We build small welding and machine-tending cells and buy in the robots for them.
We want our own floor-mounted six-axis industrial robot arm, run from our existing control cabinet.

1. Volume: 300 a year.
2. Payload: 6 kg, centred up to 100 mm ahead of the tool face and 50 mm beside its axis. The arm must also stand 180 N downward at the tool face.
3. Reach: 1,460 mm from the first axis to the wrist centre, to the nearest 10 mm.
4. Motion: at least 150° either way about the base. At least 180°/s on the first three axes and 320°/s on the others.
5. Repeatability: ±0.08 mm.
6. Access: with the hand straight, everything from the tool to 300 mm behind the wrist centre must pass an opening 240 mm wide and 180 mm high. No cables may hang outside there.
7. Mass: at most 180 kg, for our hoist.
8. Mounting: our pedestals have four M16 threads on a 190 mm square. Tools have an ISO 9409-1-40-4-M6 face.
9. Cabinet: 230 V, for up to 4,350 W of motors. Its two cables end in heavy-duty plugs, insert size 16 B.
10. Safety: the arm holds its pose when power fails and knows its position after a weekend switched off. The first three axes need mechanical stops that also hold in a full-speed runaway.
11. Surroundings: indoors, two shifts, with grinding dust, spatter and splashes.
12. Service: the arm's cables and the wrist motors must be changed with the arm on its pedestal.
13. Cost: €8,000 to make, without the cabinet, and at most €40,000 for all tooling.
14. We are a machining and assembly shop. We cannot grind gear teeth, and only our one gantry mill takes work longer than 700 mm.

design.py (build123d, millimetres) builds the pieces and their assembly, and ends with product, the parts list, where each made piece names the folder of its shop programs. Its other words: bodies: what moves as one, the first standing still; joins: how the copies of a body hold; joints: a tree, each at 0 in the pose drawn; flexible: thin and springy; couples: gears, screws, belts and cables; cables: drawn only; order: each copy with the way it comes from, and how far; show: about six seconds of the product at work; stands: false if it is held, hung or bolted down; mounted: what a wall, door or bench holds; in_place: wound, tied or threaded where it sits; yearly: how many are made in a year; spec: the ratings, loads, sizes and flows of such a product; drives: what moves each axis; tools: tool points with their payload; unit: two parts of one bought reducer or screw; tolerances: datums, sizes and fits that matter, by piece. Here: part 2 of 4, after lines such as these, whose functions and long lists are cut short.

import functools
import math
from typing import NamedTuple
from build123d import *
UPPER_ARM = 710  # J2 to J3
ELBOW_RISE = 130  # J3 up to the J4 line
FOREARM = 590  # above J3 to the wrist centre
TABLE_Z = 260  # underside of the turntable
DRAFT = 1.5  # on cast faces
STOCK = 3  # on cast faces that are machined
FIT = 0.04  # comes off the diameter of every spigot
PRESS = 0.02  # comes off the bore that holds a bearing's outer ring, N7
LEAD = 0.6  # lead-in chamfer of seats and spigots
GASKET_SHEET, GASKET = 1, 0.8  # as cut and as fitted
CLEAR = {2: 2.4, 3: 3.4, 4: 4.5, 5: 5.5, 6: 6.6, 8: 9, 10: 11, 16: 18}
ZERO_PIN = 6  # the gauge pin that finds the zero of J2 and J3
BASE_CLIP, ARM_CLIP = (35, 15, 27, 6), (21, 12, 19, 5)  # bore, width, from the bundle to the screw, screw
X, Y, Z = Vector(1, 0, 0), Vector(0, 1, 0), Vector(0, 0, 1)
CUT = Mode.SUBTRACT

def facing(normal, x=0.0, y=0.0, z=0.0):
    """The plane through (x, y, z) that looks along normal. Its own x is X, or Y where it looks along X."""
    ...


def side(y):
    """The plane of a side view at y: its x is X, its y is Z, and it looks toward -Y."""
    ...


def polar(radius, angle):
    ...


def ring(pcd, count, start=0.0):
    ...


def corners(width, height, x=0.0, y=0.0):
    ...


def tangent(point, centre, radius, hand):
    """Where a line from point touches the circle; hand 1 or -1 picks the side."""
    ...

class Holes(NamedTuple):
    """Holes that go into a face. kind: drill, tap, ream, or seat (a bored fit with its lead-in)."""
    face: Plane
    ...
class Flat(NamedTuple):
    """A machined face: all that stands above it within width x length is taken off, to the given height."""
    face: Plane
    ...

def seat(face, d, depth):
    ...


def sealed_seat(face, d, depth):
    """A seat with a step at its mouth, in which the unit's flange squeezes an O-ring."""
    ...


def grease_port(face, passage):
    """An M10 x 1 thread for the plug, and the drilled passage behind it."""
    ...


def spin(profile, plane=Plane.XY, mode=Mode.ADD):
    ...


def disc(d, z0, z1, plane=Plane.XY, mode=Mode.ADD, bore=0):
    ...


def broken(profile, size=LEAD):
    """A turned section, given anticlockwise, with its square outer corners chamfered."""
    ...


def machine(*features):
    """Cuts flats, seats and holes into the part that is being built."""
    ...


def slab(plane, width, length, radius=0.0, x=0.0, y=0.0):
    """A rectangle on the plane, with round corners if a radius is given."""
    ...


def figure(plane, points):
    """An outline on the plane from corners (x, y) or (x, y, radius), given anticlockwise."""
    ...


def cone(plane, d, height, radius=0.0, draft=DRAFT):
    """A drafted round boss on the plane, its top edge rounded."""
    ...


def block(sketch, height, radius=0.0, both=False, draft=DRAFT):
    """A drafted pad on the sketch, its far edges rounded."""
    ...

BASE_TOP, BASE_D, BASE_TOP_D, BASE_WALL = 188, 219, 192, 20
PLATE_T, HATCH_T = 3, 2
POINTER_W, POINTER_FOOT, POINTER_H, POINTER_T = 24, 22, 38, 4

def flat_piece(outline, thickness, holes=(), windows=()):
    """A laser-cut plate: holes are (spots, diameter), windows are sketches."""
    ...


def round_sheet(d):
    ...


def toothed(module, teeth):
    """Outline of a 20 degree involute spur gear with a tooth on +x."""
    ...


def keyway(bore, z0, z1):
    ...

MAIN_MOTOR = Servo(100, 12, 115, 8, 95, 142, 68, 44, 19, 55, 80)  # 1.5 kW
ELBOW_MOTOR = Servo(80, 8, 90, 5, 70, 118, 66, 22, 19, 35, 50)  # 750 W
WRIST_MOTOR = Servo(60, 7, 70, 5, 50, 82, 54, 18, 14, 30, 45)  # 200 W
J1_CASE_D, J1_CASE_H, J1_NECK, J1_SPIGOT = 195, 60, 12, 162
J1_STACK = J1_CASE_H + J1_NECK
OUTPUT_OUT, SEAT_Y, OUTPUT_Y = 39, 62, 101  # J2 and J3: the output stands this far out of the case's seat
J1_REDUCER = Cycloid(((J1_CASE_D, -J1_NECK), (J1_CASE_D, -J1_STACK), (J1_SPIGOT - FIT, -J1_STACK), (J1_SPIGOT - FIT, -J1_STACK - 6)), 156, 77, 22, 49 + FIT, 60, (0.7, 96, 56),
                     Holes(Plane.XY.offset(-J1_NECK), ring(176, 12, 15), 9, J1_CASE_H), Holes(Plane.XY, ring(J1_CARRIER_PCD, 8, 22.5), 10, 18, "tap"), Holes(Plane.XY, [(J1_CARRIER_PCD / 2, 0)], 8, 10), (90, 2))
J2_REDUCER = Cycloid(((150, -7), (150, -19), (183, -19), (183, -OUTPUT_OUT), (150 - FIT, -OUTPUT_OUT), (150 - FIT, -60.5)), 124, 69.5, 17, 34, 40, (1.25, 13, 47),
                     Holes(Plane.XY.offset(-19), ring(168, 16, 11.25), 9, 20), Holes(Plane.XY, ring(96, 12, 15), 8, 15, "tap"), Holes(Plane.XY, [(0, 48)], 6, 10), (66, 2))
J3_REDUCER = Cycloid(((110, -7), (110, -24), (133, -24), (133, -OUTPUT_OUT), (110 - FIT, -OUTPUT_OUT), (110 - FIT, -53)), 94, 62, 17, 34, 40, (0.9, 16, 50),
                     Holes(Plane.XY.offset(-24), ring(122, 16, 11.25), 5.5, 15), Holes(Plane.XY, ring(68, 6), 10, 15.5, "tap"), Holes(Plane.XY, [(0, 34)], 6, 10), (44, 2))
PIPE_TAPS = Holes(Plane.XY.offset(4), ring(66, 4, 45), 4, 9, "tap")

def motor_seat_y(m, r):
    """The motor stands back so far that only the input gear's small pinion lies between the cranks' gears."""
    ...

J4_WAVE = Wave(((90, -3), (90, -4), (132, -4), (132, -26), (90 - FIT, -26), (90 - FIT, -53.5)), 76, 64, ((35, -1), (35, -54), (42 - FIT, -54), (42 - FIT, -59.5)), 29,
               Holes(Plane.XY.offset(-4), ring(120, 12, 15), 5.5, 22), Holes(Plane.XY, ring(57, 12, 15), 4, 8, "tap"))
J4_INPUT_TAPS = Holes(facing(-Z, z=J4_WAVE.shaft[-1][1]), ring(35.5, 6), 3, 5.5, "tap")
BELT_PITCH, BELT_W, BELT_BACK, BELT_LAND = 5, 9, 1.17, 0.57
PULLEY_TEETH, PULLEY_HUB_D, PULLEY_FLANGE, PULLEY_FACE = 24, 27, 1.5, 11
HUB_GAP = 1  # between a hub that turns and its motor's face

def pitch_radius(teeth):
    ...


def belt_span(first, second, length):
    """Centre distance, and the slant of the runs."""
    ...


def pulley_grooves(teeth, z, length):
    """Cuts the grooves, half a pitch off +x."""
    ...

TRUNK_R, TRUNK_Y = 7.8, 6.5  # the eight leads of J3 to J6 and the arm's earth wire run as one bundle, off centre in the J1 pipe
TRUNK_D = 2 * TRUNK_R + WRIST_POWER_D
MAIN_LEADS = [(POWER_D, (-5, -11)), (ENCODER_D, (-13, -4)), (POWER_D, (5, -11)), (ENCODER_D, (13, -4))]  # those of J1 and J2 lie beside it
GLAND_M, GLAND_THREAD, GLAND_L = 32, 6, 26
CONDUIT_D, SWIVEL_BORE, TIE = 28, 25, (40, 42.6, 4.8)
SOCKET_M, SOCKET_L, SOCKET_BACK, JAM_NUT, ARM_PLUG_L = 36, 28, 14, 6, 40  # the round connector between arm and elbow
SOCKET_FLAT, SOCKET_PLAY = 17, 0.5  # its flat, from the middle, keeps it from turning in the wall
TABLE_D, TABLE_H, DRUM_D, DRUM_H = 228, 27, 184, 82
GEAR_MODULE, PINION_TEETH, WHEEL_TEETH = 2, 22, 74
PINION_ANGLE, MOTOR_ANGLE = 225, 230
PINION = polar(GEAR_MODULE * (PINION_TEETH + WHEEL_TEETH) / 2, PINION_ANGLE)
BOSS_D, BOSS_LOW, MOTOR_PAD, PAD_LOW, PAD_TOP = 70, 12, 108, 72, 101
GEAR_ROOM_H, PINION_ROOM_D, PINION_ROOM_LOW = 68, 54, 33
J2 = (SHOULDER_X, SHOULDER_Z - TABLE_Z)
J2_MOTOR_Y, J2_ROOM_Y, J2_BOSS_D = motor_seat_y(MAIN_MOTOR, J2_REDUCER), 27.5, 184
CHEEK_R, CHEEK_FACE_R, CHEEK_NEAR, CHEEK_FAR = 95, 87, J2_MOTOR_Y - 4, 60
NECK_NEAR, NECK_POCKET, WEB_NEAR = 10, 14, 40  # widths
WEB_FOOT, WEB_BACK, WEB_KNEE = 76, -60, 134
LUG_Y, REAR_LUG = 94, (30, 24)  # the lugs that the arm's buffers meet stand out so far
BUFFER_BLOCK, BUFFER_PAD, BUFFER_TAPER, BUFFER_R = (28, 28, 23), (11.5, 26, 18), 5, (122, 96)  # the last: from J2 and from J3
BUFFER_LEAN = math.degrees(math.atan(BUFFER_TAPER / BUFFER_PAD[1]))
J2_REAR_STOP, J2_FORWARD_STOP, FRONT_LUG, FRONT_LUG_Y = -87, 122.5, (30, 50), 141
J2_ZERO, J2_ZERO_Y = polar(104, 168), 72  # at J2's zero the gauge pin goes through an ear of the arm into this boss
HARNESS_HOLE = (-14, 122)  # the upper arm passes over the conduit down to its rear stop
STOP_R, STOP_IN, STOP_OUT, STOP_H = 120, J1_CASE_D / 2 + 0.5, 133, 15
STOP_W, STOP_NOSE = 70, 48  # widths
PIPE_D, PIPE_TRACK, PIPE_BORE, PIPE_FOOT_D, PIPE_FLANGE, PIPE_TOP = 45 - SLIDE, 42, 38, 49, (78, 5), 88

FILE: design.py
PIPE_BEARING, PIPE_BEARING_Z, PIPE_SEAL = (45, 58, 7), (14, 56), (PIPE_TRACK, 62, 8)  # 61809 and DIN 3760
WHEEL_Z, PINION_FACE = (46, PIPE_BEARING_Z[1] + PIPE_BEARING[2]), 21

MOTOR_PAD_FACE = Plane((*PINION, PAD_TOP), polar(1, MOTOR_ANGLE) + (0,), Z)
J2_FRONT, J2_SEAT = facing(-Y, J2[0], J2_MOTOR_Y, J2[1]), facing(Y, J2[0], SEAT_Y, J2[1])
TABLE_SOLE = Flat(facing(-Z), TABLE_D + 16, TABLE_D + 4)
TABLE_PAD = Flat(MOTOR_PAD_FACE, MOTOR_PAD + 4, MOTOR_PAD + 4, STOCK + 1)
TABLE_PILOT = seat(facing(-Z), J1_SPIGOT, 7)
TABLE_SEAL = seat(facing(-Z, z=GEAR_ROOM_H + 2), PIPE_SEAL[1], PIPE_SEAL[2])
TABLE_SEAL_FACE = Holes(facing(-Z, z=GEAR_ROOM_H - 1), [(0, 0)], PIPE_SEAL[1] + 8, 3, through=True)
TABLE_PIPE_HOLE = Holes(facing(-Z, z=GEAR_ROOM_H), [(0, 0)], PIPE_TRACK + 5, DRUM_H - GEAR_ROOM_H, through=True)
TABLE_TAPS = Holes(facing(-Z), J1_REDUCER.bolts.spots, 8, 22, "tap")
TABLE_STOP_TAPS = Holes(facing(-Z), [(103, -26), (103, 26)], 10, 18, "tap")
TABLE_STOP_PINS = Holes(facing(-Z), [(106.5, -11), (106.5, 11)], 8, 12, "ream")
TABLE_CLAMP_HOLES = Holes(facing(Z, z=TABLE_H), [polar(102, a) for a in (125, 165, 290, 330)], 6.8, TABLE_H, through=True)
TABLE_BOOT_TAPS = Holes(facing(Z, z=DRUM_H), ring(70, 4, 45), 3, 7, "tap")
J1_MOTOR_RING, J1_MOTOR_SEAT = sealed_seat(MOTOR_PAD_FACE, MAIN_MOTOR.pilot, 4)
J1_MOTOR_TAPS = Holes(MOTOR_PAD_FACE, MAIN_MOTOR.bolts, 8, 15, "tap")
J2_POCKET = Flat(J2_FRONT, 112, 112, 12, 16)
J2_MOTOR_RING, J2_MOTOR_SEAT = sealed_seat(J2_FRONT, MAIN_MOTOR.pilot, 4)
J2_MOTOR_BORE = seat(facing(Y, J2[0], J2_ROOM_Y, J2[1]), MAIN_MOTOR.pilot, J2_ROOM_Y - J2_MOTOR_Y)  # goes through, in line with the reducer's pilot
J2_MOTOR_TAPS = Holes(J2_FRONT, MAIN_MOTOR.bolts, 8, 15, "tap")
J2_FACE = Holes(J2_SEAT.offset(STOCK), [(0, 0)], J2_BOSS_D + 2, STOCK, through=True)
J2_PILOT = seat(J2_SEAT, 150, 28)
J2_TAPS = Holes(J2_SEAT, J2_REDUCER.bolts.spots, 8, 17, "tap")
CHEEK_HOLES = Holes(facing(-Y, J2[0], NECK_NEAR - 2, J2[1]), ring(177, 2, 45), 5, 10, "tap")  # for the user's cable clips
WEB_PAD = facing(-Y, 26, WEB_NEAR - 4, 188)
WEB_TAPS = Holes(WEB_PAD, [(-8, 0), (8, 0)], 6, CHEEK_FAR - WEB_NEAR + 4, "tap", True)  # for the user's cable clips
WEB_GLAND = Holes(facing(Y, HARNESS_HOLE[0], CHEEK_FAR, HARNESS_HOLE[1]), [(0, 0)], GLAND_M, CHEEK_FAR - WEB_NEAR, "tap", True, fine=1.5)
POINTER_PAD = facing(-X, -TABLE_D / 2 - 1, 0, 15)
POINTER_SEAT = Flat(POINTER_PAD, 40, 40, 4)
POINTER_TAPS = Holes(POINTER_PAD, [(-5, -4), (5, -4)], 4, 8, "tap")
J1_FILL = Holes(Plane(Vector(*PINION, 52) + Vector(*polar(BOSS_D / 2 + 1, PINION_ANGLE)), Z, Vector(*polar(1, PINION_ANGLE))), [(0, 0)], 10, 10, "tap", True, fine=1)
J1_VENT = Holes(facing(Z, 24, -56, DRUM_H + 8), [(0, 0)], 10, DRUM_H + 8 - GEAR_ROOM_H, "tap", True, fine=1)
J2_PORTS = [grease_port(facing(-Y, J2[0], CHEEK_NEAR, J2[1] + z), J2_ROOM_Y - CHEEK_NEAR) for z in (73, -73)]
J2_ZERO_HOLE = Holes(facing(Y, J2[0] + J2_ZERO[0], J2_ZERO_Y, J2[1] + J2_ZERO[1]), [(0, 0)], ZERO_PIN, 12, "ream")
PLATE_RIVETS = [Holes(Plane((*polar(DRUM_D / 2 + 0.5, a), 54), Z, (*polar(1, a), 0)), [(-10, 0), (10, 0)], 2, 5) for a in (-70, -48)]  # for the rating plate
# Two M12 eye bolts lift the robot, folded to J2 -30 and J3 65 degrees, in which pose it also stands unbolted. They lie below its centre of mass,
# so the sling's two padded legs pass on either side of the forearm and keep it upright. The bolts come out before it runs
CHEEK_EYE, EYE_BOSS = polar(1, 112), 32
LIFTING_TAPS = [Holes(face, [(0, 0)], 12, 22, "tap") for face in (
    Plane((J2[0] + 90 * CHEEK_EYE[0], -11, J2[1] + 90 * CHEEK_EYE[1]), Y, (CHEEK_EYE[0], 0, CHEEK_EYE[1])), facing(Z, *polar(95, 145), DRUM_H + 2))]


def pad_face(angle, radius, hand):
    """Where the face of a buffer's pad lies about its joint, in a side view on the lugs' end. angle: of the buffer, from ahead toward up; hand: 1 for the pad on its anticlockwise side."""
    return side(LUG_Y).location * Rot(0, 0, angle) * Pos(radius, hand * (BUFFER_BLOCK[0] / 2 + BUFFER_PAD[0])) * Rot(0, 0, hand * BUFFER_LEAN)


REAR_STOP = Plane(Pos(J2[0], 0, J2[1]) * pad_face(90 - J2_REAR_STOP, BUFFER_R[0], 1))
# the face of the front lug; its two pads meet the arm's flank, 66 from J2
FRONT_STOP = Plane(Pos(J2[0], 0, J2[1]) * Rot(0, J2_FORWARD_STOP, 0) * Plane((73.5, 0, 66), Z, -X).location * Rot(0, BUFFER_LEAN, 0) * Pos(0, 0, -BUFFER_PAD[0]))
FRONT_PAD_TAPS = Holes(FRONT_STOP, [(0, FRONT_LUG_Y - 1 - (k + 0.5) * (BUFFER_PAD[2] + 0.5)) for k in (0, 1)], 4, 10, "tap")


@functools.cache
def turntable_skin():
    toe, heel = (TABLE_D / 2, 3), J2[0] - CHEEK_R + 1
    with BuildPart() as skin:
        add(cone(Plane.XY.offset(-STOCK), TABLE_D, TABLE_H + STOCK, 4, 1.1))
        add(cone(Plane.XY, DRUM_D + 2, DRUM_H, 5, 1.1))
        fillet([e for e in skin.edges().filter_by(GeomType.CIRCLE) if abs(e.center().Z - TABLE_H) < 0.01 and e.radius < DRUM_D / 2 + 5], 3)
        add(cone(facing(-Z, *PINION, PAD_LOW + 1), BOSS_D + 0.8, PAD_LOW + 1 - BOSS_LOW, 4, 1.1))
        add(block(slab(MOTOR_PAD_FACE.offset(PAD_LOW - PAD_TOP), MOTOR_PAD + 1, MOTOR_PAD + 1, 2), PAD_TOP - PAD_LOW + STOCK, draft=1.1))
        add(cone(J1_VENT.face.offset(-10), 26, 10, 2))
        add(block(slab(Plane.XY.offset(-STOCK), 12, POINTER_W + 3, 1, POINTER_PAD.origin.X + 3.5), TABLE_H + 1, draft=1.1))
        add(block(slab(Plane.XY.offset(-STOCK), 24, STOP_W + 4, 3, TABLE_D / 2 - 11.7), TABLE_H + STOCK - 1, 2, draft=1.1))
        add(cone(LIFTING_TAPS[0].face.offset(-12), EYE_BOSS + 1, 12, 1))
        add(cone(LIFTING_TAPS[1].face.offset(TABLE_H - DRUM_H - 8), EYE_BOSS + 2, DRUM_H + 8 - TABLE_H, 1, 1.1))
        # the cheek: a ring round J2 on a neck with two pockets, and a web behind it
        add(cone(facing(-Y, J2[0], CHEEK_FAR, J2[1]), 2 * CHEEK_R + 2, CHEEK_FAR - NECK_NEAR + 2, 2, 1))
        add(cone(facing(Y, J2[0], CHEEK_FAR - 1, J2[1]), J2_BOSS_D, SEAT_Y + STOCK - CHEEK_FAR + 1))
        add(cone(facing(-Y, J2[0], NECK_NEAR, J2[1]), 2 * CHEEK_FACE_R - 4, NECK_NEAR - CHEEK_NEAR, 3))
        with BuildPart(mode=Mode.PRIVATE) as neck:
            extrude(figure(side(CHEEK_FAR), [(heel, 3), toe, tangent(toe, J2, CHEEK_R - 1, 1), (heel, J2[1])]), amount=CHEEK_FAR - NECK_NEAR)
            fillet(neck.edges().group_by(Axis.Y)[0], 3)
            for pocket in ([(60, 86, 4), (84, 86, 4), (101, 106, 3), (76, 126), (60, 150, 2)], [(86, 34, 3), (124, 34, 4), (174, 102, 2), (143, 99), (113, 102, 3), (86, 72, 3)]):
                extrude(figure(side(NECK_NEAR - 1), pocket), amount=-NECK_POCKET, mode=CUT)
        add(neck.part)
        knee = (WEB_BACK, WEB_KNEE)
        add(block(figure(side(CHEEK_FAR), [(WEB_BACK, WEB_FOOT), (heel + 8, WEB_FOOT), (heel + 8, J2[1]), tangent(knee, J2, CHEEK_R - 2, -1), (*knee, 20)]), CHEEK_FAR - WEB_NEAR, 3, draft=0))
        add(block(slab(WEB_PAD.offset(-5), 33, 26, 3), 5, 1))
        add(cone(facing(-Y, 38, CHEEK_FAR - 2, 229), 16, 16, 2))
        add(cone(J2_ZERO_HOLE.face.offset(CHEEK_FAR - 4 - J2_ZERO_Y), 18, J2_ZERO_Y - CHEEK_FAR + 4, 1))
        extrude(slab(REAR_STOP, *REAR_LUG, 2, 0, REAR_LUG[1] / 2), amount=LUG_Y - CHEEK_FAR + 1)
        extrude(slab(FRONT_STOP, FRONT_LUG[0], FRONT_LUG_Y - CHEEK_FAR + 3, 2, 0, (FRONT_LUG_Y + CHEEK_FAR - 3) / 2), amount=-FRONT_LUG[1])
    return skin.part


@functools.cache
def turntable_rooms():
    """The gear room of J1 and the reducer room of J2."""
    with BuildPart() as gears:
        add(cone(Plane.XY.offset(-STOCK - 1), J1_SPIGOT - 4, GEAR_ROOM_H + STOCK + 1, 2, 0.4))
        add(cone(facing(-Z, *PINION, PAD_TOP + STOCK + 1), PINION_ROOM_D + 2, PAD_TOP + STOCK + 1 - PINION_ROOM_LOW, 4, 0.8))
    with BuildPart() as shoulder:
        bore, pilot, room, step = MAIN_MOTOR.pilot - 2 * STOCK, J2_PILOT.d - 2 * STOCK, J2_PILOT.d + 8, SEAT_Y - J2_PILOT.depth + 2
        spin([(0, CHEEK_NEAR - 1), (bore, CHEEK_NEAR - 1), (bore, J2_ROOM_Y), (room, J2_ROOM_Y), (room, step), (pilot, step), (pilot, SEAT_Y + STOCK + 1), (0, SEAT_Y + STOCK + 1)], facing(Y, J2[0], 0, J2[1]))
    return gears.part, shoulder.part


def make_turntable():
    with BuildPart() as table:
        add(turntable_skin())
        add(turntable_rooms(), mode=CUT)
        machine(TABLE_SOLE, TABLE_PILOT, TABLE_SEAL_FACE, TABLE_SEAL, TABLE_PIPE_HOLE, TABLE_TAPS, TABLE_STOP_TAPS, TABLE_STOP_PINS, TABLE_CLAMP_HOLES, TABLE_BOOT_TAPS)
        machine(TABLE_PAD, J1_MOTOR_RING, J1_MOTOR_SEAT, J1_MOTOR_TAPS, J1_FILL, J1_VENT, POINTER_SEAT, POINTER_TAPS)
        machine(J2_POCKET, J2_MOTOR_RING, J2_MOTOR_SEAT, J2_MOTOR_BORE, J2_MOTOR_TAPS, J2_FACE, J2_PILOT, J2_TAPS, CHEEK_HOLES, WEB_TAPS, WEB_GLAND)
        machine(*J2_PORTS[0], *J2_PORTS[1], J2_ZERO_HOLE, FRONT_PAD_TAPS, *LIFTING_TAPS, *PLATE_RIVETS)
    return table.part


PIPE_LOW = BASE_TOP - TABLE_Z - 4
PIPE_SPACER, PIPE_CIRCLIP = (45.1, 49, 1), (42.5, 1.75, 4.7, 6.7)  # the spacer holds the circlip off the bearing's seal, above the gear
PIPE_CLIP = (PIPE_CIRCLIP[0], WHEEL_Z[1] + PIPE_SPACER[2], 1.85)  # DIN 471 groove
PIPE_STEP = GEAR_ROOM_H + 2  # the seal's track is smaller than the bearings, which pass over it
PIPE = broken([(PIPE_BORE, PIPE_LOW - PIPE_FLANGE[1]), (PIPE_FLANGE[0], PIPE_LOW - PIPE_FLANGE[1]), (PIPE_FLANGE[0], PIPE_LOW), (PIPE_FOOT_D, PIPE_LOW), (PIPE_FOOT_D, PIPE_BEARING_Z[0]), (PIPE_D, PIPE_BEARING_Z[0]), (PIPE_D, PIPE_STEP), (PIPE_TRACK, PIPE_STEP), (PIPE_TRACK, PIPE_TOP), (PIPE_BORE, PIPE_TOP)])
PIPE_HOLES = Holes(facing(-Z, z=PIPE_LOW - PIPE_FLANGE[1]), PIPE_TAPS.spots, CLEAR[4], PIPE_FLANGE[1], through=True)


def make_cable_pipe():
    with BuildPart() as pipe:
        spin(PIPE)
        disc(PIPE_D + 1, PIPE_CLIP[1], PIPE_CLIP[1] + PIPE_CLIP[2], mode=CUT, bore=PIPE_CLIP[0])
        machine(PIPE_HOLES)
    return pipe.part


BOOT_FOOT, BOOT_ROOF, BOOT_LIP = 4, 11.5, (43, 16.5, 18)  # heights above the drum; the lip, diameter first, keeps the tie on the neck
BOOT = [(54, 0), (77, 0), (77, BOOT_FOOT), (62, BOOT_FOOT), (62, BOOT_ROOF), (TIE[0], BOOT_ROOF), (TIE[0], BOOT_LIP[1]), (BOOT_LIP[0], BOOT_LIP[1]), (BOOT_LIP[0], BOOT_LIP[2]), (0, BOOT_LIP[2]), (0, BOOT_ROOF - 1.5), (54, BOOT_ROOF - 1.5)]


def make_pipe_boot():
    """Closes the top of the J1 pipe and turns with the leads; the drum's top is z = 0. Turned from polyurethane bar.
    A knife cut from its edge into the bundle's hole, and on into the other four, lets it be laid round the leads; the cuts are left undrawn."""
    with BuildPart() as boot:
        spin(BOOT)
        for d, spot in [(TRUNK_D, (0, TRUNK_Y)), *MAIN_LEADS]:
            with Locations(spot):
                Hole(d / 2)
        with Locations(TABLE_BOOT_TAPS.spots):
            Hole(CLEAR[3] / 2)
    return boot.part


SLEEVE_BORE, SLEEVE_L = PIPE_SPACER[0] + 0.1, PIPE_BEARING_Z[1] - PIPE_BEARING_Z[0] - PIPE_BEARING[2]
SLEEVE = broken([(SLEEVE_BORE, 0), (PIPE_SPACER[1], 0), (PIPE_SPACER[1], SLEEVE_L), (SLEEVE_BORE, SLEEVE_L)], 0.3)


def make_bearing_sleeve():
    """Keeps the inner rings of the centre gear's bearings apart."""
    with BuildPart() as sleeve:
        spin(SLEEVE)
    return sleeve.part


def make_centre_gear():
    """The hollow reducer's own centre gear; the small wheel at its foot is drawn without teeth."""
    low, (first, second) = J1_REDUCER.length - J1_STACK - 8, PIPE_BEARING_Z
    with BuildPart() as gear:
        extrude(toothed(GEAR_MODULE, WHEEL_TEETH).moved(Pos(0, 0, WHEEL_Z[0])), amount=WHEEL_Z[1] - WHEEL_Z[0], dir=Z)
        disc(J1_REDUCER.wheel(1), low, WHEEL_Z[0])
        bore = PIPE_BEARING[1] - PRESS
        spin([(0, low), (bore, low), (bore, first + PIPE_BEARING[2]), (54, first + PIPE_BEARING[2]), (54, second), (bore, second), (bore, WHEEL_Z[1]), (0, WHEEL_Z[1])], mode=CUT)
    return gear.part


PINION_HUB, PINION_OD = 32, GEAR_MODULE * (PINION_TEETH + 2)
PINION_L, PINION_NOSE = MAIN_MOTOR.shaft_length - 3 + 0.5, MAIN_MOTOR.shaft + 3  # only its nose stands on the shaft's shoulder


def pinion_blank(outside):
    step = PINION_L - PINION_FACE
    return broken([(MAIN_MOTOR.shaft, 0), (PINION_NOSE, 0), (PINION_NOSE, HUB_GAP), (PINION_HUB, HUB_GAP), (PINION_HUB, step), (outside, step), (outside, PINION_L), (MAIN_MOTOR.shaft, PINION_L)])


def make_pinion():
    """A gear shop grinds its flanks after hardening"""
    with BuildPart() as pinion:
        extrude(toothed(GEAR_MODULE, PINION_TEETH).moved(Pos(0, 0, PINION_L - PINION_FACE)), amount=PINION_FACE, dir=Z)
        disc(PINION_HUB + 2, 0, PINION_L)
        spin(pinion_blank(PINION_OD + FIT), mode=Mode.INTERSECT)
        keyway(MAIN_MOTOR.shaft, 0, PINION_L)
    return pinion.part


STOP_ROOT = facing(-Z, STOP_R, 0, -STOP_H)
STOP_HOLES = Holes(facing(-Z, z=-STOP_H), TABLE_STOP_TAPS.spots, CLEAR[10], STOP_H, through=True)
STOP_DOWELS = Holes(facing(Z), [(u, -v) for u, v in TABLE_STOP_PINS.spots], TABLE_STOP_PINS.d, 11, "ream")  # blind, so that the dowels are trapped
STOP_PIN, STOP_FILLET, STOP_SLEEVE, STOP_WASHER = 18.5, 1.5, (18, 24, 50), (6.4, 20, 1.5)  # the pin stretches its sleeve by 3 %
STOP_TAP = Holes(STOP_ROOT.offset(STOP_SLEEVE[2]), [(0, 0)], 6, 13, "tap")


def stop_outline():
    """Hollow behind, where it lies round the reducer."""
    half, heel = STOP_W / 2, math.sqrt(STOP_IN ** 2 - (STOP_W / 2) ** 2)
    with BuildSketch() as outline:
        with BuildLine():
            Polyline((heel, -half), (TABLE_D / 2, -half), (STOP_OUT, -STOP_NOSE / 2), (STOP_OUT, STOP_NOSE / 2), (TABLE_D / 2, half), (heel, half))
            ThreePointArc((heel, half), (STOP_IN, 0), (heel, -half))
        make_face()
        fillet(outline.vertices(), 3)
    return outline.sketch


def make_j1_stop():
    """Block and pin in one piece. The pin bears the drive's peak torque. Struck at full speed, it folds at about 40 kN and takes up the arm's 400 J,
    while two M10 and two dowels hold the block; it is then replaced."""
    d, length = STOP_PIN, STOP_SLEEVE[2]
    with BuildPart() as stop:
        extrude(stop_outline(), amount=-STOP_H)
        spin([(0, 0), (d, 0), (d, length - LEAD), (d - 2 * LEAD, length), (0, length)], STOP_ROOT)
        fillet(stop.edges().filter_by(GeomType.CIRCLE).sort_by_distance((STOP_R, 0, -STOP_H))[0], STOP_FILLET)
        machine(STOP_HOLES, STOP_DOWELS, STOP_TAP)
    return stop.part


VANE = [(-12, -30, 5), (0, -30, 5), (0, 10), (-4, 10), (-4, -4, 3.5), (-12, -4)]
VANE_HOLES = Holes(facing(-X, VANE[3][0]), POINTER_TAPS.spots, CLEAR[4], -VANE[3][0], through=True)


def make_table_pointer():
    """The moving J1 zero mark; its seat is x = 0."""
    with BuildPart() as vane:
        extrude(figure(side(POINTER_W / 2), VANE), amount=POINTER_W)
        machine(VANE_HOLES)
    return vane.part


# ================================================================ upper arm; the origin is on J2
ARM_NEAR, ARM_PARTING, ARM_FAR, ARM_PAD, ARM_WALL = 98, 135, 172, 2, 9  # widths
ARM_LOW_R, ARM_TOP_R = 73, 62
ARM_BACK = [(-73, 60), (-65, 200), (-56, 325), (-50, 450), (-52, 580), (-57, 660)]  # x, z along the two edges
ARM_FRONT = [(74, 60), (77, 200), (78, 325), (76, 450), (70, 580), (65, 660)]
HUB_NEAR, HUB_FAR, HUB_FLOOR = ARM_NEAR - ARM_PAD, ARM_FAR + 4, 118
HUBS = ((0, ARM_LOW_R, J2_REDUCER), (UPPER_ARM, ARM_TOP_R, J3_REDUCER))
HUB_RIM, HUB_COVER_T = 14, 6
ARM_WINDOW, ARM_WINDOW_AT, ARM_LID = (46, 120, 20), (10, 310), (78, 152, 36)
BUFFER_Z, BUFFER_SUNK = (BUFFER_R[0], UPPER_ARM - BUFFER_R[1]), 4  # each block stands in a slot, whose walls take the blow
J3_ZERO, ZERO_EAR, ZERO_EAR_BACK = (-5, 87), 18, 3  # at J3's zero the gauge pin goes through an ear of the arm into the elbow's rear rib

ARM_HUB_FACES = [Flat(facing(-Y, 0, HUB_NEAR, z), 2 * r, 2 * r, STOCK + 1) for z, r, _ in HUBS]
ARM_RIM_FACES = [Flat(facing(Y, 0, HUB_FAR, z), 2 * r, 2 * r) for z, r, _ in HUBS]
ARM_PILOTS = [seat(f.face, unit.bore, OUTPUT_Y - HUB_NEAR) for f, (_, _, unit) in zip(ARM_HUB_FACES, HUBS)]
ARM_BOLTS = [Holes(facing(Y, 0, HUB_FLOOR + 2, z), unit.taps.spots, CLEAR[unit.taps.d], HUB_FLOOR + 2 - OUTPUT_Y, through=True, sink=(1.75 * unit.taps.d, 2)) for z, _, unit in HUBS]
ARM_EARTH = Holes(facing(Y, 0, HUB_FLOOR + 2, -18), [(0, 0)], 5, 12, "tap", sink=(24, 2))
ARM_PINS = [Holes(facing(-Y, 0, OUTPUT_Y, z), [(u, -v) for u, v in unit.pin.spots], unit.pin.d, 8.5, "ream") for z, _, unit in HUBS]
ARM_RIM_TAPS = [Holes(f.face, ring(2 * r - HUB_RIM - 3, 4, 45), 5, 12, "tap") for f, (_, r, _) in zip(ARM_RIM_FACES, HUBS)]
ARM_BUFFER_FACES = [Flat(facing(-Y, 0, HUB_NEAR, z), 50, 52, STOCK + 1) for z in BUFFER_Z]
ARM_BUFFER_SLOTS = [Flat(f.face.offset(-BUFFER_SUNK), BUFFER_BLOCK[0] + 0.1, 38, BUFFER_SUNK, 4.5) for f in ARM_BUFFER_FACES]
ARM_BUFFER_TAPS = [Holes(f.face, [(0, -7), (0, 7)], 6, 14, "tap", True) for f in ARM_BUFFER_SLOTS]
ARM_ZERO_HOLES = [Holes(facing(-Y, x, ARM_NEAR, z + v), [(0, 0)], ZERO_PIN, ARM_PARTING + ZERO_EAR_BACK - ARM_NEAR, "ream", True) for (z, _, _), (x, v) in zip(HUBS, (J2_ZERO, J3_ZERO))]
ARM_CLIP_TAP = Holes(facing(-Y, 16, ARM_NEAR, 272), [(0, 0)], ARM_CLIP[3], 16, "tap", True)
ARM_CLIP_SEAT = facing(Y, *ARM_CLIP_TAP.face.offset(-ARM_CLIP_TAP.depth).origin)  # inside, under the lid
ARM_LID_FACE = Flat(facing(Y, ARM_WINDOW_AT[0], HUB_FAR, ARM_WINDOW_AT[1]), ARM_LID[0] + 6, ARM_LID[1] + 6)
ARM_LID_TAPS = Holes(ARM_LID_FACE.face, corners(62, 80), 5, 9.5, "tap")


def arm_section(y, inset, low=None):
    """The arm's outline at y, drawn in by inset."""
    back = [Vector(-ARM_LOW_R + inset, y, 0), *(Vector(x + inset, y, z) for x, z in ARM_BACK), Vector(-ARM_TOP_R + inset, y, UPPER_ARM)]
    front = [Vector(ARM_LOW_R - inset, y, 0), *(Vector(x - inset, y, z) for x, z in ARM_FRONT), Vector(ARM_TOP_R - inset, y, UPPER_ARM)]
    edge = lambda points: Edge.make_spline(points, [Z, Z], parameters=[p.Z for p in points], scale=False)
    return Wire([edge(back), Edge.make_three_point_arc(back[-1], (0, y, UPPER_ARM + ARM_TOP_R - inset), front[-1]), edge(front), Edge.make_three_point_arc(front[0], (0, y, inset - ARM_LOW_R), back[0])])


def arm_body(wall, near_r, far_r):
    """Drafted both ways from the parting, with rounded edges."""
    def half(face, radius, way):
        lean = (abs(face - ARM_PARTING) - radius) * math.tan(math.radians(2))
        turn = [(face - way * radius * (1 - math.sin(a)), wall + lean + radius * (1 - math.cos(a))) for a in (math.radians(k) for k in (0, 20, 40, 60, 80))]
        shift = face - turn[-1][0]
        turn = [arm_section(y + shift, inset) for y, inset in turn]
        return [Solid.make_loft([arm_section(ARM_PARTING, wall), turn[0]], True), Solid.make_loft(turn)]

    with BuildPart() as body:
        add(half(ARM_NEAR + wall, near_r, -1) + half(ARM_FAR - wall, far_r, 1))
    return body.part


@functools.cache
def arm_skin():
    with BuildPart() as skin:
        add(arm_body(0, 5, 14))
        for z, r, _ in HUBS:
            add(cone(facing(-Y, 0, ARM_NEAR + 8, z), 2 * r - 5, 8 + ARM_PAD + STOCK))
            add(cone(facing(Y, 0, ARM_FAR - 20, z), 2 * r - 3, HUB_FAR - ARM_FAR + 20 + STOCK))
        for f in ARM_BUFFER_FACES:
            add(block(slab(f.face.offset(-ARM_PAD - 1), 42, 44, 4), ARM_PAD + 1 + STOCK, draft=5))
        for (z, _, _), holes in zip(HUBS, ARM_ZERO_HOLES):
            x, _, v = holes.face.origin
            with BuildSketch(side(ARM_PARTING), mode=Mode.PRIVATE) as ear:
                SlotCenterPoint((0.8 * x, z + 0.8 * (v - z)), (x, v), ZERO_EAR + 2)
            add([block(ear.sketch, ARM_PARTING - ARM_NEAR, 2), block(ear.sketch, -ZERO_EAR_BACK)])
        add(block(slab(ARM_LID_FACE.face.offset(-6), ARM_LID[0] + 2, ARM_LID[1] + 2, ARM_LID[2]), 6 + STOCK, draft=5))
    return skin.part


@functools.cache
def arm_room():
    """The cable way from hub to hub."""
    with BuildPart() as room:
        add(arm_body(ARM_WALL, 4, 8))
        for z, r, _ in HUBS:
            hub = facing(Y, 0, 0, z)
            disc(2 * r + 2, ARM_NEAR, HUB_FLOOR + 2, hub, CUT)
            disc(2 * r + 2, HUB_FAR - 17, HUB_FAR, hub, CUT)
        for z, r, _ in HUBS:
            disc(2 * (r - HUB_RIM) - 4, HUB_FLOOR + 4, HUB_FAR + STOCK + 1, facing(Y, 0, 0, z))
        extrude(slab(ARM_LID_FACE.face.offset(STOCK + 1), *ARM_WINDOW), amount=-24)
        for holes in ARM_BUFFER_TAPS:
            add(block(slab(facing(Y, *holes.face.offset(8 - holes.depth).origin), 26, 36, 8), 8, 2, draft=10), mode=CUT)
        add(block(slab(ARM_CLIP_SEAT.offset(-8), 42, 20, 6, -10), 8, 2, draft=10), mode=CUT)
    return room.part


def make_upper_arm():
    with BuildPart() as arm:
        add(arm_skin())
        add(arm_room(), mode=CUT)
        machine(*ARM_HUB_FACES, *ARM_BUFFER_FACES, *ARM_BUFFER_SLOTS, *ARM_PILOTS, *ARM_PINS, *ARM_ZERO_HOLES, *ARM_BUFFER_TAPS, ARM_CLIP_TAP)
        machine(*ARM_RIM_FACES, ARM_LID_FACE, *ARM_BOLTS, ARM_EARTH, *ARM_RIM_TAPS, ARM_LID_TAPS)
    return arm.part


HUB_GLAND = Holes(Plane.XY.offset(HUB_COVER_T), [(0, 0)], GLAND_M, HUB_COVER_T, "tap", True, fine=1.5)
HUB_COVER_HOLES = [Holes(HUB_GLAND.face, taps.spots, CLEAR[5], HUB_COVER_T, through=True) for taps in ARM_RIM_TAPS]


def hub_cover(k):
    with BuildPart() as cover:
        disc(2 * HUBS[k][1] - 5, 0, HUB_COVER_T)
        machine(HUB_GLAND, HUB_COVER_HOLES[k])
    return cover.part


def make_shoulder_cover():
    return hub_cover(0)


def make_elbow_hub_cover():
    return hub_cover(1)


def hub_gasket(k):
    r = HUBS[k][1]
    return flat_piece(round_sheet(2 * r - 5), GASKET_SHEET, [(ARM_RIM_TAPS[k].spots, CLEAR[5]), ([(0, 0)], 2 * (r - HUB_RIM) - 4)])


def make_shoulder_gasket():
    return hub_gasket(0)


def make_elbow_hub_gasket():
    return hub_gasket(1)


def make_arm_lid():
    return flat_piece(slab(Plane.XY, *ARM_LID), HATCH_T, [(ARM_LID_TAPS.spots, CLEAR[5])])


def make_arm_lid_gasket():
    return flat_piece(slab(Plane.XY, *ARM_LID), GASKET_SHEET, [(ARM_LID_TAPS.spots, CLEAR[5])], [slab(Plane.XY, *ARM_WINDOW)])


BUFFER_HOLES = Holes(Plane.XY.offset(BUFFER_BLOCK[2]), ARM_BUFFER_TAPS[0].spots, CLEAR[6], BUFFER_BLOCK[2], through=True, sink=(11, 6.5))
BUFFER_PAD_TAPS = [Holes(Plane((s * BUFFER_BLOCK[0] / 2, 0, BUFFER_BLOCK[2] - BUFFER_PAD[2] / 2), Y, X * s), [(0, 0)], 4, 10, "tap") for s in (1, -1)]
PAD_FLOOR, PAD_SINK = 4, 8  # the screw's head lies deep in the pad


def make_buffer_block():
    with BuildPart() as stop:
        extrude(slab(Plane.XY, *BUFFER_BLOCK[:2], 1), amount=BUFFER_BLOCK[2])
        machine(BUFFER_HOLES, *BUFFER_PAD_TAPS)
    return stop.part


def make_buffer_pad():
    """Polyurethane, 95 Shore A. It is screwed on by its back, z = 0, and is thicker toward +x, so that its whole face meets the lug."""
    thick, length, height = BUFFER_PAD
    with BuildPart() as pad:
        extrude(slab(Plane.XY, length, height, 2), amount=thick + BUFFER_TAPER, taper=1)
        split(bisect_by=Plane.XY.offset(thick).rotated((0, -BUFFER_LEAN, 0)), keep=Keep.BOTTOM)
        top = thick + BUFFER_TAPER
        spin([(0, 0), (CLEAR[4], 0), (CLEAR[4] + 0.15, PAD_FLOOR), (PAD_SINK, PAD_FLOOR), (PAD_SINK + 0.5, top), (0, top)], mode=CUT)
    return pad.part


# ================================================================ elbow housing; the origin is on J3
# Elbow housing, forearm tube, wrist fork and wrist body come from the foundry solution treated and aged, T6, before they are machined.
ELBOW_R, ELBOW_HALF, ELBOW_WALL = 76, 74, 8  # width
ELBOW_BACK, ELBOW_FRONT, ELBOW_TOP, ELBOW_ROUND = -21, 108, 252, 50
ELBOW_NAPE, ELBOW_CHIN, ELBOW_BROW = 100, 50, (84, 220)
J4_SEAT_X, J4_BOSS_D, J4_WALL_X = 117, 146, 95
CAP_Y, CAP_FLANGE, CAP_D, CAP_H, CAP_WALL, CAP_MOUTH = -82, (148, 5), 130, 68, 4, 120
J3_BOSS_D, J3_BOSS_Y, J3_MOTOR_Y, J3_ROOM_Y = 149, LUG_Y, motor_seat_y(ELBOW_MOTOR, J3_REDUCER), 21
ELBOW_OPEN = (61, 112, 240, 38)  # half width, bottom, top, top corners
ELBOW_SILL = 94  # the frame round that opening reaches down to here, a wall under the hood's seat
J4_BELT = (PULLEY_TEETH, 36, 300)
J4_MOTOR_X, J4_MOTOR_Z, MOTOR_PLATE_T = 58, ELBOW_RISE + belt_span(*J4_BELT)[0], 5
ELBOW_HARNESS = (30, 135)
J3_STOPS, STOP_RIB = {1: 86, -1: -155}, (40, 18)  # at these angles of J3 a rib meets the whole face of a pad
HOOD_FLANGE, HOOD_BACK, HOOD_HALF, HOOD_TOP, HOOD_KNEE, HOOD_WALL = 5, -62, 62, 242, 160, 4

ELBOW_REAR = Flat(facing(-X, ELBOW_BACK, 0, 178), 2 * ELBOW_HALF + 24, 152, 8, 8.5)
J4_FACE = Flat(facing(X, J4_SEAT_X, 0, ELBOW_RISE), J4_BOSS_D + 2, J4_BOSS_D + 2)
J4_PILOT = seat(J4_FACE.face, 90, J4_SEAT_X - J4_WALL_X)
J4_TAPS = Holes(J4_FACE.face, J4_WAVE.bolts.spots, 5, 15, "tap")
J4_LEDGES = [Flat(facing(-X, J4_MOTOR_X + MOTOR_PLATE_T, s * 43, J4_MOTOR_Z - 4), 28, 40, STOCK + 1, 8.5) for s in (-1, 1)]
J4_PLATE_TAPS = Holes(facing(-X, J4_MOTOR_X + MOTOR_PLATE_T, 0, J4_MOTOR_Z), [(u, v) for u in (-45, 45) for v in (-3, 11)], 5, 12, "tap")
HOOD_TAPS = Holes(facing(-X, ELBOW_BACK), [(s * u, -v) for s in (-1, 1) for u, v in ((67.5, 127), (67.5, 200), (20, 246))], 4, 9.5, "tap")
CAP_FACE = Flat(facing(-Y, y=CAP_Y), J3_BOSS_D + 4, J3_BOSS_D + 4)
CAP_TAPS = Holes(CAP_FACE.face, ring(139, 4), 4, 10, "tap")
J3_MOTOR_FACE = Holes(facing(-Y, y=J3_MOTOR_Y - STOCK - 1), [(0, 0)], CAP_MOUTH - 4, STOCK + 1, through=True)
J3_MOTOR_RING, J3_MOTOR_SEAT = sealed_seat(facing(-Y, y=J3_MOTOR_Y), ELBOW_MOTOR.pilot, 4)
J3_MOTOR_BORE = seat(facing(Y, y=J3_ROOM_Y), ELBOW_MOTOR.pilot, J3_ROOM_Y - J3_MOTOR_Y)  # goes through, in line with the reducer's pilot
J3_MOTOR_TAPS = Holes(J3_MOTOR_RING.face, ELBOW_MOTOR.bolts, 5, 14, "tap")
J3_RECESS = Holes(facing(Y, y=J3_BOSS_Y), [(0, 0)], 136, J3_BOSS_Y - SEAT_Y, through=True)
J3_PILOT = seat(facing(Y, y=SEAT_Y), 110, 17)
J3_TAPS = Holes(J3_PILOT.face, J3_REDUCER.bolts.spots, 5, 12, "tap")
J3_PORTS = [Holes(Plane((u, J3_ROOM_Y + 7, v), Y, (u, 0, v)), [(0, 0)], 10, 23, "tap", True, fine=1) for u, v in (polar(ELBOW_R + 2, a) for a in (-50, -130))]
ELBOW_SOCKET = facing(Y, ELBOW_HARNESS[0], ELBOW_HALF, ELBOW_HARNESS[1])
J3_ZERO_HOLE = Holes(facing(Y, J3_ZERO[0], LUG_Y, J3_ZERO[1]), [(0, 0)], ZERO_PIN, 12, "ream")

ELBOW_PORTS = Holes(facing(-Y, y=-ELBOW_HALF), [(82, 150), (53, 94)], 12, ELBOW_WALL, "tap", True, fine=1.5)  # to gauge the belt and to look at the plugs
ELBOW_LUGS = Holes(facing(Z, z=ELBOW_TOP + 5), [(x, y) for x in (15, 60) for y in (-20, 20)], 6, 7, "tap")  # for the user's valves
J4_MARK = facing(-Y, 109, -ELBOW_HALF, ELBOW_RISE)
MARK, MARK_SPOTS, VANE_PLATE, VANE_TIP = (14, 20, 3), [(0, -5), (0, 5)], (38, 24, 3), 32
J4_MARK_TAPS = Holes(J4_MARK, MARK_SPOTS, 3, 6, "tap")


def arch(plane, half, low, high, radius, foot=0.0, crown=0.0):
    """An outline with round shoulders on a plane that looks along +X."""
    base = [(-half, low, foot), (half, low, foot)] if foot else [(-half, low), (half, low)]
    return figure(plane, [*base, (half, high, radius), *[(0, high + crown)] * bool(crown), (-half, high, radius)])


def elbow_body(wall):
    """The side outline, drafted from the middle, under a roof with round shoulders."""
    r, back, front = ELBOW_R + 2 - wall, ELBOW_BACK - 5.5 + wall, ELBOW_FRONT + 2 - wall
    nape, chin = (back, ELBOW_NAPE + 6 - wall / 4), (front, ELBOW_CHIN + wall / 4)
    rear, fore = tangent(nape, (0, 0), r, 1), tangent(chin, (0, 0), r, -1)
    brow = [(front, ELBOW_BROW[1] - wall / 3), (2 * ELBOW_BROW[0] - ELBOW_FRONT + 2 - wall, 2 * ELBOW_TOP - ELBOW_BROW[1] - wall / 3)]
    with BuildPart() as body:
        with BuildSketch(side(0)):
            with BuildLine():
                Polyline(fore, chin, *brow, (back, brow[1][1]), nape, rear)
                ThreePointArc(rear, (0, -r), fore)
            make_face()
        extrude(amount=ELBOW_HALF - wall, taper=DRAFT, both=True)
        extrude(arch(facing(X, -100), ELBOW_HALF - wall, -100, ELBOW_TOP - wall - 1, ELBOW_ROUND - wall, crown=2), amount=250, mode=Mode.INTERSECT)
    return body.part


@functools.cache
def elbow_skin():
    with BuildPart() as skin:
        add(elbow_body(0))
        disc(J4_BOSS_D, ELBOW_FRONT - 8, J4_SEAT_X + STOCK, facing(X, z=ELBOW_RISE))
        add(block(slab(facing(-Y, 108, 0, ELBOW_RISE), 20, 26, 2), ELBOW_HALF, draft=1.1))
        add(cone(facing(-Y, y=1 - ELBOW_HALF), J3_BOSS_D + 0.6, -CAP_Y - ELBOW_HALF + 1 + STOCK))
        add(cone(facing(Y, y=ELBOW_HALF - 1), J3_BOSS_D + 0.6, J3_BOSS_Y - ELBOW_HALF + 1, 1))
        for hand, angle in J3_STOPS.items():
            rib = slab(Plane(pad_face(angle - 90, BUFFER_R[1], hand)), *STOP_RIB, 2, (BUFFER_PAD[1] - STOP_RIB[0]) / 2, hand * STOP_RIB[1] / 2)
            extrude(rib, amount=LUG_Y - ELBOW_HALF + 2, taper=-DRAFT)
        for x, y in ELBOW_LUGS.spots:
            add(cone(facing(Z, x, y, ELBOW_TOP - 4), 19, 9, 1))
    return skin.part


@functools.cache
def elbow_rooms():
    """The motor and belt room, and the J3 reducer's room."""
    with BuildPart() as motors:
        add(elbow_body(ELBOW_WALL))
        disc(2 * ELBOW_R - 2, J3_MOTOR_Y - STOCK, ELBOW_HALF, facing(Y), CUT)
        extrude(slab(facing(X, J4_WALL_X, 0, ELBOW_RISE), 160, 150), amount=30, mode=CUT)
        extrude(slab(facing(-X, ELBOW_BACK + 14, 0, ELBOW_SILL + 90), 160, 180), amount=30, mode=CUT)
        for s in (-1, 1):
            extrude(slab(facing(X, J4_MOTOR_X + MOTOR_PLATE_T - STOCK, s * 56, J4_MOTOR_Z - 4), 44, 32, 5), amount=60, mode=CUT)
        for x, y in ELBOW_LUGS.spots:
            add(cone(facing(-Z, x, y, ELBOW_TOP), 18, 11, 2), mode=CUT)
        half, low, high, radius = ELBOW_OPEN
        extrude(arch(facing(X, ELBOW_BACK - 7), half, low, high, radius, 8), amount=24)
        disc(J4_PILOT.d - 2 * STOCK, J4_WALL_X - 1, J4_SEAT_X + STOCK + 1, facing(X, z=ELBOW_RISE))
        disc(CAP_MOUTH, CAP_Y - STOCK - 1, -ELBOW_HALF + ELBOW_WALL + 1, facing(Y))
    with BuildPart() as reducer:
        recess, pilot = J3_RECESS.d - 2 * STOCK, J3_PILOT.d - 2 * STOCK
        room, step = J3_PILOT.d + 4, SEAT_Y - J3_PILOT.depth + 2
        spin([(0, J3_ROOM_Y), (room, J3_ROOM_Y), (room, step), (pilot, step), (pilot, SEAT_Y + STOCK), (recess, SEAT_Y + STOCK), (recess, J3_BOSS_Y + 1), (0, J3_BOSS_Y + 1)], facing(Y))
    return motors.part, reducer.part


def socket_hole():
    """Round, with a flat."""
    r, flat = (SOCKET_M + SOCKET_PLAY) / 2, SOCKET_FLAT + SOCKET_PLAY / 2
    with BuildSketch(ELBOW_SOCKET) as hole:
        Circle(r)
        with Locations((flat + r, 0)):
            Rectangle(2 * r, 2 * r, mode=CUT)
        fillet(hole.vertices().group_by(Axis.X)[-1], 7)
    return hole.sketch


def make_elbow_housing():
    with BuildPart() as housing:
        add(elbow_skin())
        add(elbow_rooms(), mode=CUT)
        machine(ELBOW_REAR, *J4_LEDGES, J4_PLATE_TAPS, HOOD_TAPS, J4_FACE, J4_PILOT, J4_TAPS)
        machine(CAP_FACE, CAP_TAPS, J3_MOTOR_FACE, J3_MOTOR_RING, J3_MOTOR_SEAT, J3_MOTOR_TAPS, ELBOW_PORTS, J4_MARK_TAPS)
        machine(J3_RECESS, J3_PILOT, J3_MOTOR_BORE, J3_TAPS, J3_ZERO_HOLE, *J3_PORTS, ELBOW_LUGS)
        extrude(socket_hole(), amount=-ELBOW_WALL, mode=CUT)
    return housing.part


CAP_SOLE = Flat(facing(-Z), CAP_FLANGE[0] + 2, CAP_FLANGE[0] + 2)
CAP_HOLES = Holes(Plane.XY.offset(CAP_FLANGE[1]), CAP_TAPS.spots, CLEAR[4], CAP_FLANGE[1], through=True)


@functools.cache
def cap_skin():
    sole = Plane.XY.offset(-STOCK)
    with BuildPart() as cap:
        add(cone(sole, CAP_FLANGE[0], CAP_FLANGE[1] + STOCK, 1))
        add(cone(sole, CAP_D, CAP_H + STOCK, 7))
    return cap.part


def cap_room():
    return cone(Plane.XY.offset(-STOCK), CAP_D - 2 * CAP_WALL, CAP_H + STOCK - CAP_WALL, 3)


def make_elbow_cap():
    with BuildPart() as cap:
        add(cap_skin())
        add(cap_room(), mode=CUT)
        machine(CAP_SOLE, CAP_HOLES)
    return cap.part


def make_cap_gasket():
    return flat_piece(round_sheet(CAP_FLANGE[0]), GASKET_SHEET, [(CAP_TAPS.spots, CLEAR[4]), ([(0, 0)], CAP_D - 2 * CAP_WALL)])


HOOD_SEAT_X = ELBOW_BACK - GASKET
HOOD_SOLE = Flat(facing(X, HOOD_SEAT_X, 0, 178), 2 * ELBOW_HALF + 4, 160)
HOOD_HOLES = Holes(facing(-X, HOOD_SEAT_X - HOOD_FLANGE), HOOD_TAPS.spots, CLEAR[4], HOOD_FLANGE, through=True)
HOOD_LOW = ELBOW_NAPE + 3


def hood_bulge(wall):
    start, end = HOOD_SEAT_X + STOCK, HOOD_BACK + wall
    with BuildPart() as bulge:
        extrude(arch(facing(X, start), HOOD_HALF + 1 - wall, HOOD_LOW + 3 + wall, HOOD_TOP - wall, 40 - wall, 8 - wall), amount=end - start, taper=DRAFT)
        foot, knee = HOOD_SEAT_X - HOOD_FLANGE + wall, HOOD_KNEE + wall / 2
        extrude(figure(side(100), [(end - 1, 0), (foot, 0), (foot, HOOD_LOW + 4 + wall / 2), (end - 1, knee)]), amount=200, mode=CUT)
        fillet(bulge.faces().sort_by(Axis.X)[0].edges(), 6 - wall)
    return bulge.part


@functools.cache
def hood_skin():
    with BuildPart() as hood:
        extrude(arch(facing(X, HOOD_SEAT_X + STOCK), ELBOW_HALF - 1, HOOD_LOW, ELBOW_TOP - 1, ELBOW_ROUND - 1, 6), amount=-STOCK - HOOD_FLANGE, taper=DRAFT)
        add(hood_bulge(0))
    return hood.part


def make_elbow_hood():
    with BuildPart() as hood:
        add(hood_skin())
        add(hood_bulge(HOOD_WALL), mode=CUT)
        machine(HOOD_SOLE, HOOD_HOLES)
    return hood.part


def make_hood_gasket():
    half, low, high, radius = ELBOW_OPEN
    outline = arch(Plane.XY, ELBOW_HALF - 1, HOOD_LOW, ELBOW_TOP - 1, ELBOW_ROUND - 1, 6)
    return flat_piece(outline, GASKET_SHEET, [([(u, -v) for u, v in HOOD_TAPS.spots], CLEAR[4])], [arch(Plane.XY, half, low, high, radius, 8)])


PLATE_TAPS = Holes(Plane.XY.offset(MOTOR_PLATE_T), WRIST_MOTOR.bolts, 5, MOTOR_PLATE_T, "tap", True)
PLATE_SLOT = 5  # travel to fit and tighten the belt


def motor_plate(ear, spots, screw):
    """Carries a small motor; the slots run along y. ear: half length, bottom and top of the ears."""
    half, (reach, low, high) = WRIST_MOTOR.frame / 2 + 1, ear
    outline = [(-half, -half, 4), (half, -half, 4), (half, low, 2), (reach, low, 7), (reach, high, 7), (half, high, 2), (half, half, 4), (-half, half, 4), (-half, high, 2), (-reach, high, 7), (-reach, low, 7), (-half, low, 2)]
    with BuildPart() as plate:
        extrude(figure(Plane.XY, outline), amount=MOTOR_PLATE_T)
        Hole(WRIST_MOTOR.pilot / 2 + 0.15)
        with BuildSketch():
            with Locations(spots):
                SlotCenterToCenter(PLATE_SLOT, CLEAR[screw], rotation=90)
        extrude(amount=MOTOR_PLATE_T, mode=CUT)
        machine(PLATE_TAPS)
    return plate.part


def make_j4_motor_plate():
    return motor_plate((54, -13, 21), [(u, v - 1) for u, v in J4_PLATE_TAPS.spots], 5)


J4_OUTPUT_X = J4_SEAT_X - J4_WAVE.case[3][1]
BIG_PULLEY_L, BIG_PULLEY_RECESS = 13.5, 2
BIG_PULLEY_OD = 2 * (pitch_radius(J4_BELT[1]) - BELT_LAND)
BIG_PULLEY = broken([(42, 0), (62, 0), (62, PULLEY_FLANGE), (BIG_PULLEY_OD, PULLEY_FLANGE), (BIG_PULLEY_OD, BIG_PULLEY_L), (J4_WAVE.bore, BIG_PULLEY_L), (J4_WAVE.bore, BIG_PULLEY_RECESS), (42, BIG_PULLEY_RECESS)], 0.3)
BIG_PULLEY_HOLES = Holes(Plane.XY.offset(BIG_PULLEY_L), J4_INPUT_TAPS.spots, CLEAR[3], BIG_PULLEY_L - BIG_PULLEY_RECESS, through=True)


def make_j4_pulley():
    with BuildPart() as pulley:
        spin(BIG_PULLEY)
        pulley_grooves(J4_BELT[1], PULLEY_FLANGE, BIG_PULLEY_L)
        machine(BIG_PULLEY_HOLES)
    return pulley.part


# the dark ring on the J4 output; z = 0 is the output face
J4_RING_D, J4_RING_FACE, TUBE_PILOT = 136, 18, 100
J4_RING = broken([(J4_WAVE.output, -2), (86, -2), (86, 2), (J4_RING_D, 2), (J4_RING_D, J4_RING_FACE), (TUBE_PILOT - FIT, J4_RING_FACE), (TUBE_PILOT - FIT, J4_RING_FACE + 3), (72, J4_RING_FACE + 3), (72, 10), (27 + FIT, 10), (27 + FIT, 3), (44, 3), (44, 0), (J4_WAVE.output, 0)])
J4_RING_HOLES = Holes(Plane.XY.offset(10), J4_WAVE.taps.spots, CLEAR[4], 10, through=True)
J4_RING_TAPS = Holes(Plane.XY.offset(J4_RING_FACE), ring(121, 4), 6, J4_RING_FACE - 2, "tap", True)
J4_RING_PIN = Holes(J4_RING_TAPS.face, [polar(59, 45)], 5, 7, "ream")
J4_RING_FLAT = Flat(facing(-X, -67, 0, 10), 30, 18, 2)
J4_RING_VANE_TAPS = Holes(J4_RING_FLAT.face, [(-8, 0), (8, 0)], 3, 6, "tap")


def make_j4_ring():
    with BuildPart() as flange:
        spin(J4_RING)
        machine(J4_RING_HOLES, J4_RING_TAPS, J4_RING_PIN, J4_RING_FLAT, J4_RING_VANE_TAPS)
    return flange.part


GUIDE = broken([(22, -76), (27, -76), (27, 0), (43.8, 0), (43.8, 2.95), (27, 2.95), (27, 10), (22, 10)], 0.5)


def make_cable_guide():
    """Lines the spinning bore of the J4 reducer."""
    with BuildPart() as tube:
        spin(GUIDE)
    return tube.part


VANE_SPOTS = [(0, -8), (0, 8)]
TICK = (8, 0.3, 0.3)  # engraved zero line: length, width, depth


def zero_mark(size, tip, spots):
    """The screws stand on x = 0, and the zero line runs out at the tip, on +x."""
    length, width, thickness = size
    with BuildPart() as mark:
        add(flat_piece(slab(Plane.XY, length, width, 2, tip - length / 2), thickness, [(spots, CLEAR[3])]))
        extrude(slab(Plane.XY.offset(thickness), *TICK[:2], 0, tip - TICK[0] / 2), amount=-TICK[2], mode=CUT)
    return mark.part


def make_zero_vane():
    return zero_mark(VANE_PLATE, VANE_TIP, VANE_SPOTS)


def make_zero_plate():
    return zero_mark(MARK, MARK[0] / 2, MARK_SPOTS)


# ================================================================ forearm tube; z = 0 is its rear face
FORK_BACK, FORK_HALF_H, FORK_HALF_W, FORK_END = -269, 68, 74, -10  # from the wrist centre; the round end is centred at FORK_END
TUBE_L = FOREARM + FORK_BACK - J4_OUTPUT_X - J4_RING_FACE
TUBE_D, TUBE_BORE, TUBE_FLANGE, TUBE_SQUARE, FORK_PILOT = 106, 90, 12, 16, 98
TUBE_DRAFT, TUBE_ROOT = 1.1, 5.5  # the flanges' draft, and the cast root in which the cut behind the round one runs out
TUBE_BOLTS, FORK_DOWEL = corners(104, 122), (24, -60)  # with J4 turned, a straight driver passes beside the elbow to each screw

TUBE_REAR = Flat(facing(-Z), J4_RING_D + 12, J4_RING_D + 12)
TUBE_SEAT = seat(TUBE_REAR.face, TUBE_PILOT, 4)
TUBE_HOLES = Holes(Plane.XY.offset(TUBE_FLANGE), J4_RING_TAPS.spots, CLEAR[6], TUBE_FLANGE, through=True)
TUBE_PIN = Holes(TUBE_REAR.face, [(u, -v) for u, v in J4_RING_PIN.spots], 5, 6, "ream")
TUBE_FRONT_HOLES = Holes(facing(-Z, z=TUBE_L - TUBE_SQUARE - 2), TUBE_BOLTS, CLEAR[8], TUBE_SQUARE + 2, through=True, sink=(14, 2))
TUBE_FRONT_PIN = Holes(Plane.XY.offset(TUBE_L), [FORK_DOWEL], 6, 8, "ream")
TUBE_ACCESS = Holes(Plane.XY.offset(TUBE_L), TUBE_HOLES.spots, 11, TUBE_SQUARE + 4, through=True)  # the ring's screws and their driver go through these
LEAD_CLAMP_T, LEAD_CLAMP_Z, LEAD_SPREAD = 5, 33, 0.75  # the rubber disc that grips the wrist's leads
TUBE_CLAMP_SEAT = Holes(Plane.XY.offset(TUBE_L + 4), [(0, 0)], 93, LEAD_CLAMP_T, through=True)
TUBE_SPIGOT = broken([(0, TUBE_L), (FORK_PILOT - FIT, TUBE_L), (FORK_PILOT - FIT, TUBE_L + 4), (0, TUBE_L + 4)])


@functools.cache
def tube_skin():
    """The pattern parts along x = 0."""
    with BuildPart() as skin:
        disc(J4_RING_D + 2 * STOCK, -5, TUBE_FLANGE + 5)
        add(block(slab(facing(X, z=TUBE_FLANGE / 2), 160, TUBE_FLANGE + 7), 80, both=True, draft=TUBE_DRAFT), mode=Mode.INTERSECT)
        with BuildPart(mode=Mode.PRIVATE) as square:
            extrude(slab(Plane.XY.offset(TUBE_L - 30), 2 * FORK_HALF_H, 2 * FORK_HALF_H + 5, 10), amount=40)
            add(block(slab(facing(X, z=TUBE_L - TUBE_SQUARE / 2 + 2), 2 * FORK_HALF_H + 4.6, TUBE_SQUARE + 10), 80, both=True, draft=TUBE_DRAFT), mode=Mode.INTERSECT)
        add(square.part)
        disc(TUBE_D, 0, TUBE_L)
        spin([(0, TUBE_FLANGE), (TUBE_D + 2 * TUBE_ROOT, TUBE_FLANGE), (TUBE_D, TUBE_FLANGE + TUBE_ROOT), (0, TUBE_FLANGE + TUBE_ROOT)])
    return skin.part


def make_forearm_tube():
    with BuildPart() as tube:
        add(tube_skin())
        machine(TUBE_REAR, Flat(Plane.XY.offset(TUBE_L), 160, 160, 10))
        spin(TUBE_SPIGOT)
        disc(J4_RING_D + 20, -1, TUBE_FLANGE + 6, mode=CUT, bore=J4_RING_D)
        disc(J4_RING_D + 20, TUBE_FLANGE, TUBE_FLANGE + 6, mode=CUT, bore=TUBE_D + 3)
        Hole(TUBE_BORE / 2)
        machine(TUBE_SEAT, TUBE_HOLES, TUBE_PIN, TUBE_FRONT_HOLES, TUBE_FRONT_PIN, TUBE_ACCESS, TUBE_CLAMP_SEAT)
    return tube.part


# ================================================================ wrist fork; the origin is the wrist centre
FORK_GAP, FORK_FLOOR, FORK_SEAT, FORK_RIM, THROAT = 51, 57, 59, 11, -126  # widths
J5_BELT, J6_BELT = (PULLEY_TEETH, PULLEY_TEETH, 450), (PULLEY_TEETH, PULLEY_TEETH, 580)
MOTOR_X = {1: -belt_span(*J5_BELT)[0], -1: -belt_span(*J6_BELT)[0]}  # J5's motor stands in the far wall, J6's in the near one
BAY_END, BAY_WINDOW = 7, (66, 76, 4)
LID_X, LID, LID_OPEN, LID_Z = -196, (128, 108, 8), (100, 84, 8), 71
COVER_H, COVER_LIP, COVER_WALL, COVER_CROWN = 30, 3, 4, (-243, -1, 32)  # the crown: rear end, centre and radius of its round end
COVER_SPOTS = [(x, z) for x in (-250, -134, -18) for z in (-62.5, 62.5)]
CHEEK_BORE, J5_MARK_X = 68, -6

FORK_REAR = Flat(facing(-X, FORK_BACK), 2 * FORK_HALF_W + 10, 2 * FORK_HALF_H + 8, 8)
FORK_SEAT_BORE = seat(FORK_REAR.face, FORK_PILOT, BAY_END)
FORK_TAPS = Holes(FORK_REAR.face, TUBE_BOLTS, 8, 16, "tap")
FORK_PIN = Holes(FORK_REAR.face, [(FORK_DOWEL[0], -FORK_DOWEL[1])], 6, 9, "ream")
FORK_LID_FACE = Flat(facing(Z, LID_X, 0, LID_Z), LID[0] + 8, LID[1] + 8)
FORK_LID_TAPS = Holes(FORK_LID_FACE.face, corners(84, 96), 4, 7.5, "tap")
J5_MARK_FACE = Flat(facing(Z, -4, -68, FORK_HALF_H - 2), 56, 40, 5, 6.5)
J5_MARK_TAPS = Holes(Plane((J5_MARK_X, -65, FORK_HALF_H - 2), Y, Z), MARK_SPOTS, 3, 6, "tap")


FORK_RIMS = {s: Flat(facing(Y * s, (FORK_BACK + FORK_END + FORK_HALF_H) / 2, s * FORK_HALF_W), 340, 2 * FORK_HALF_H + 6) for s in (1, -1)}
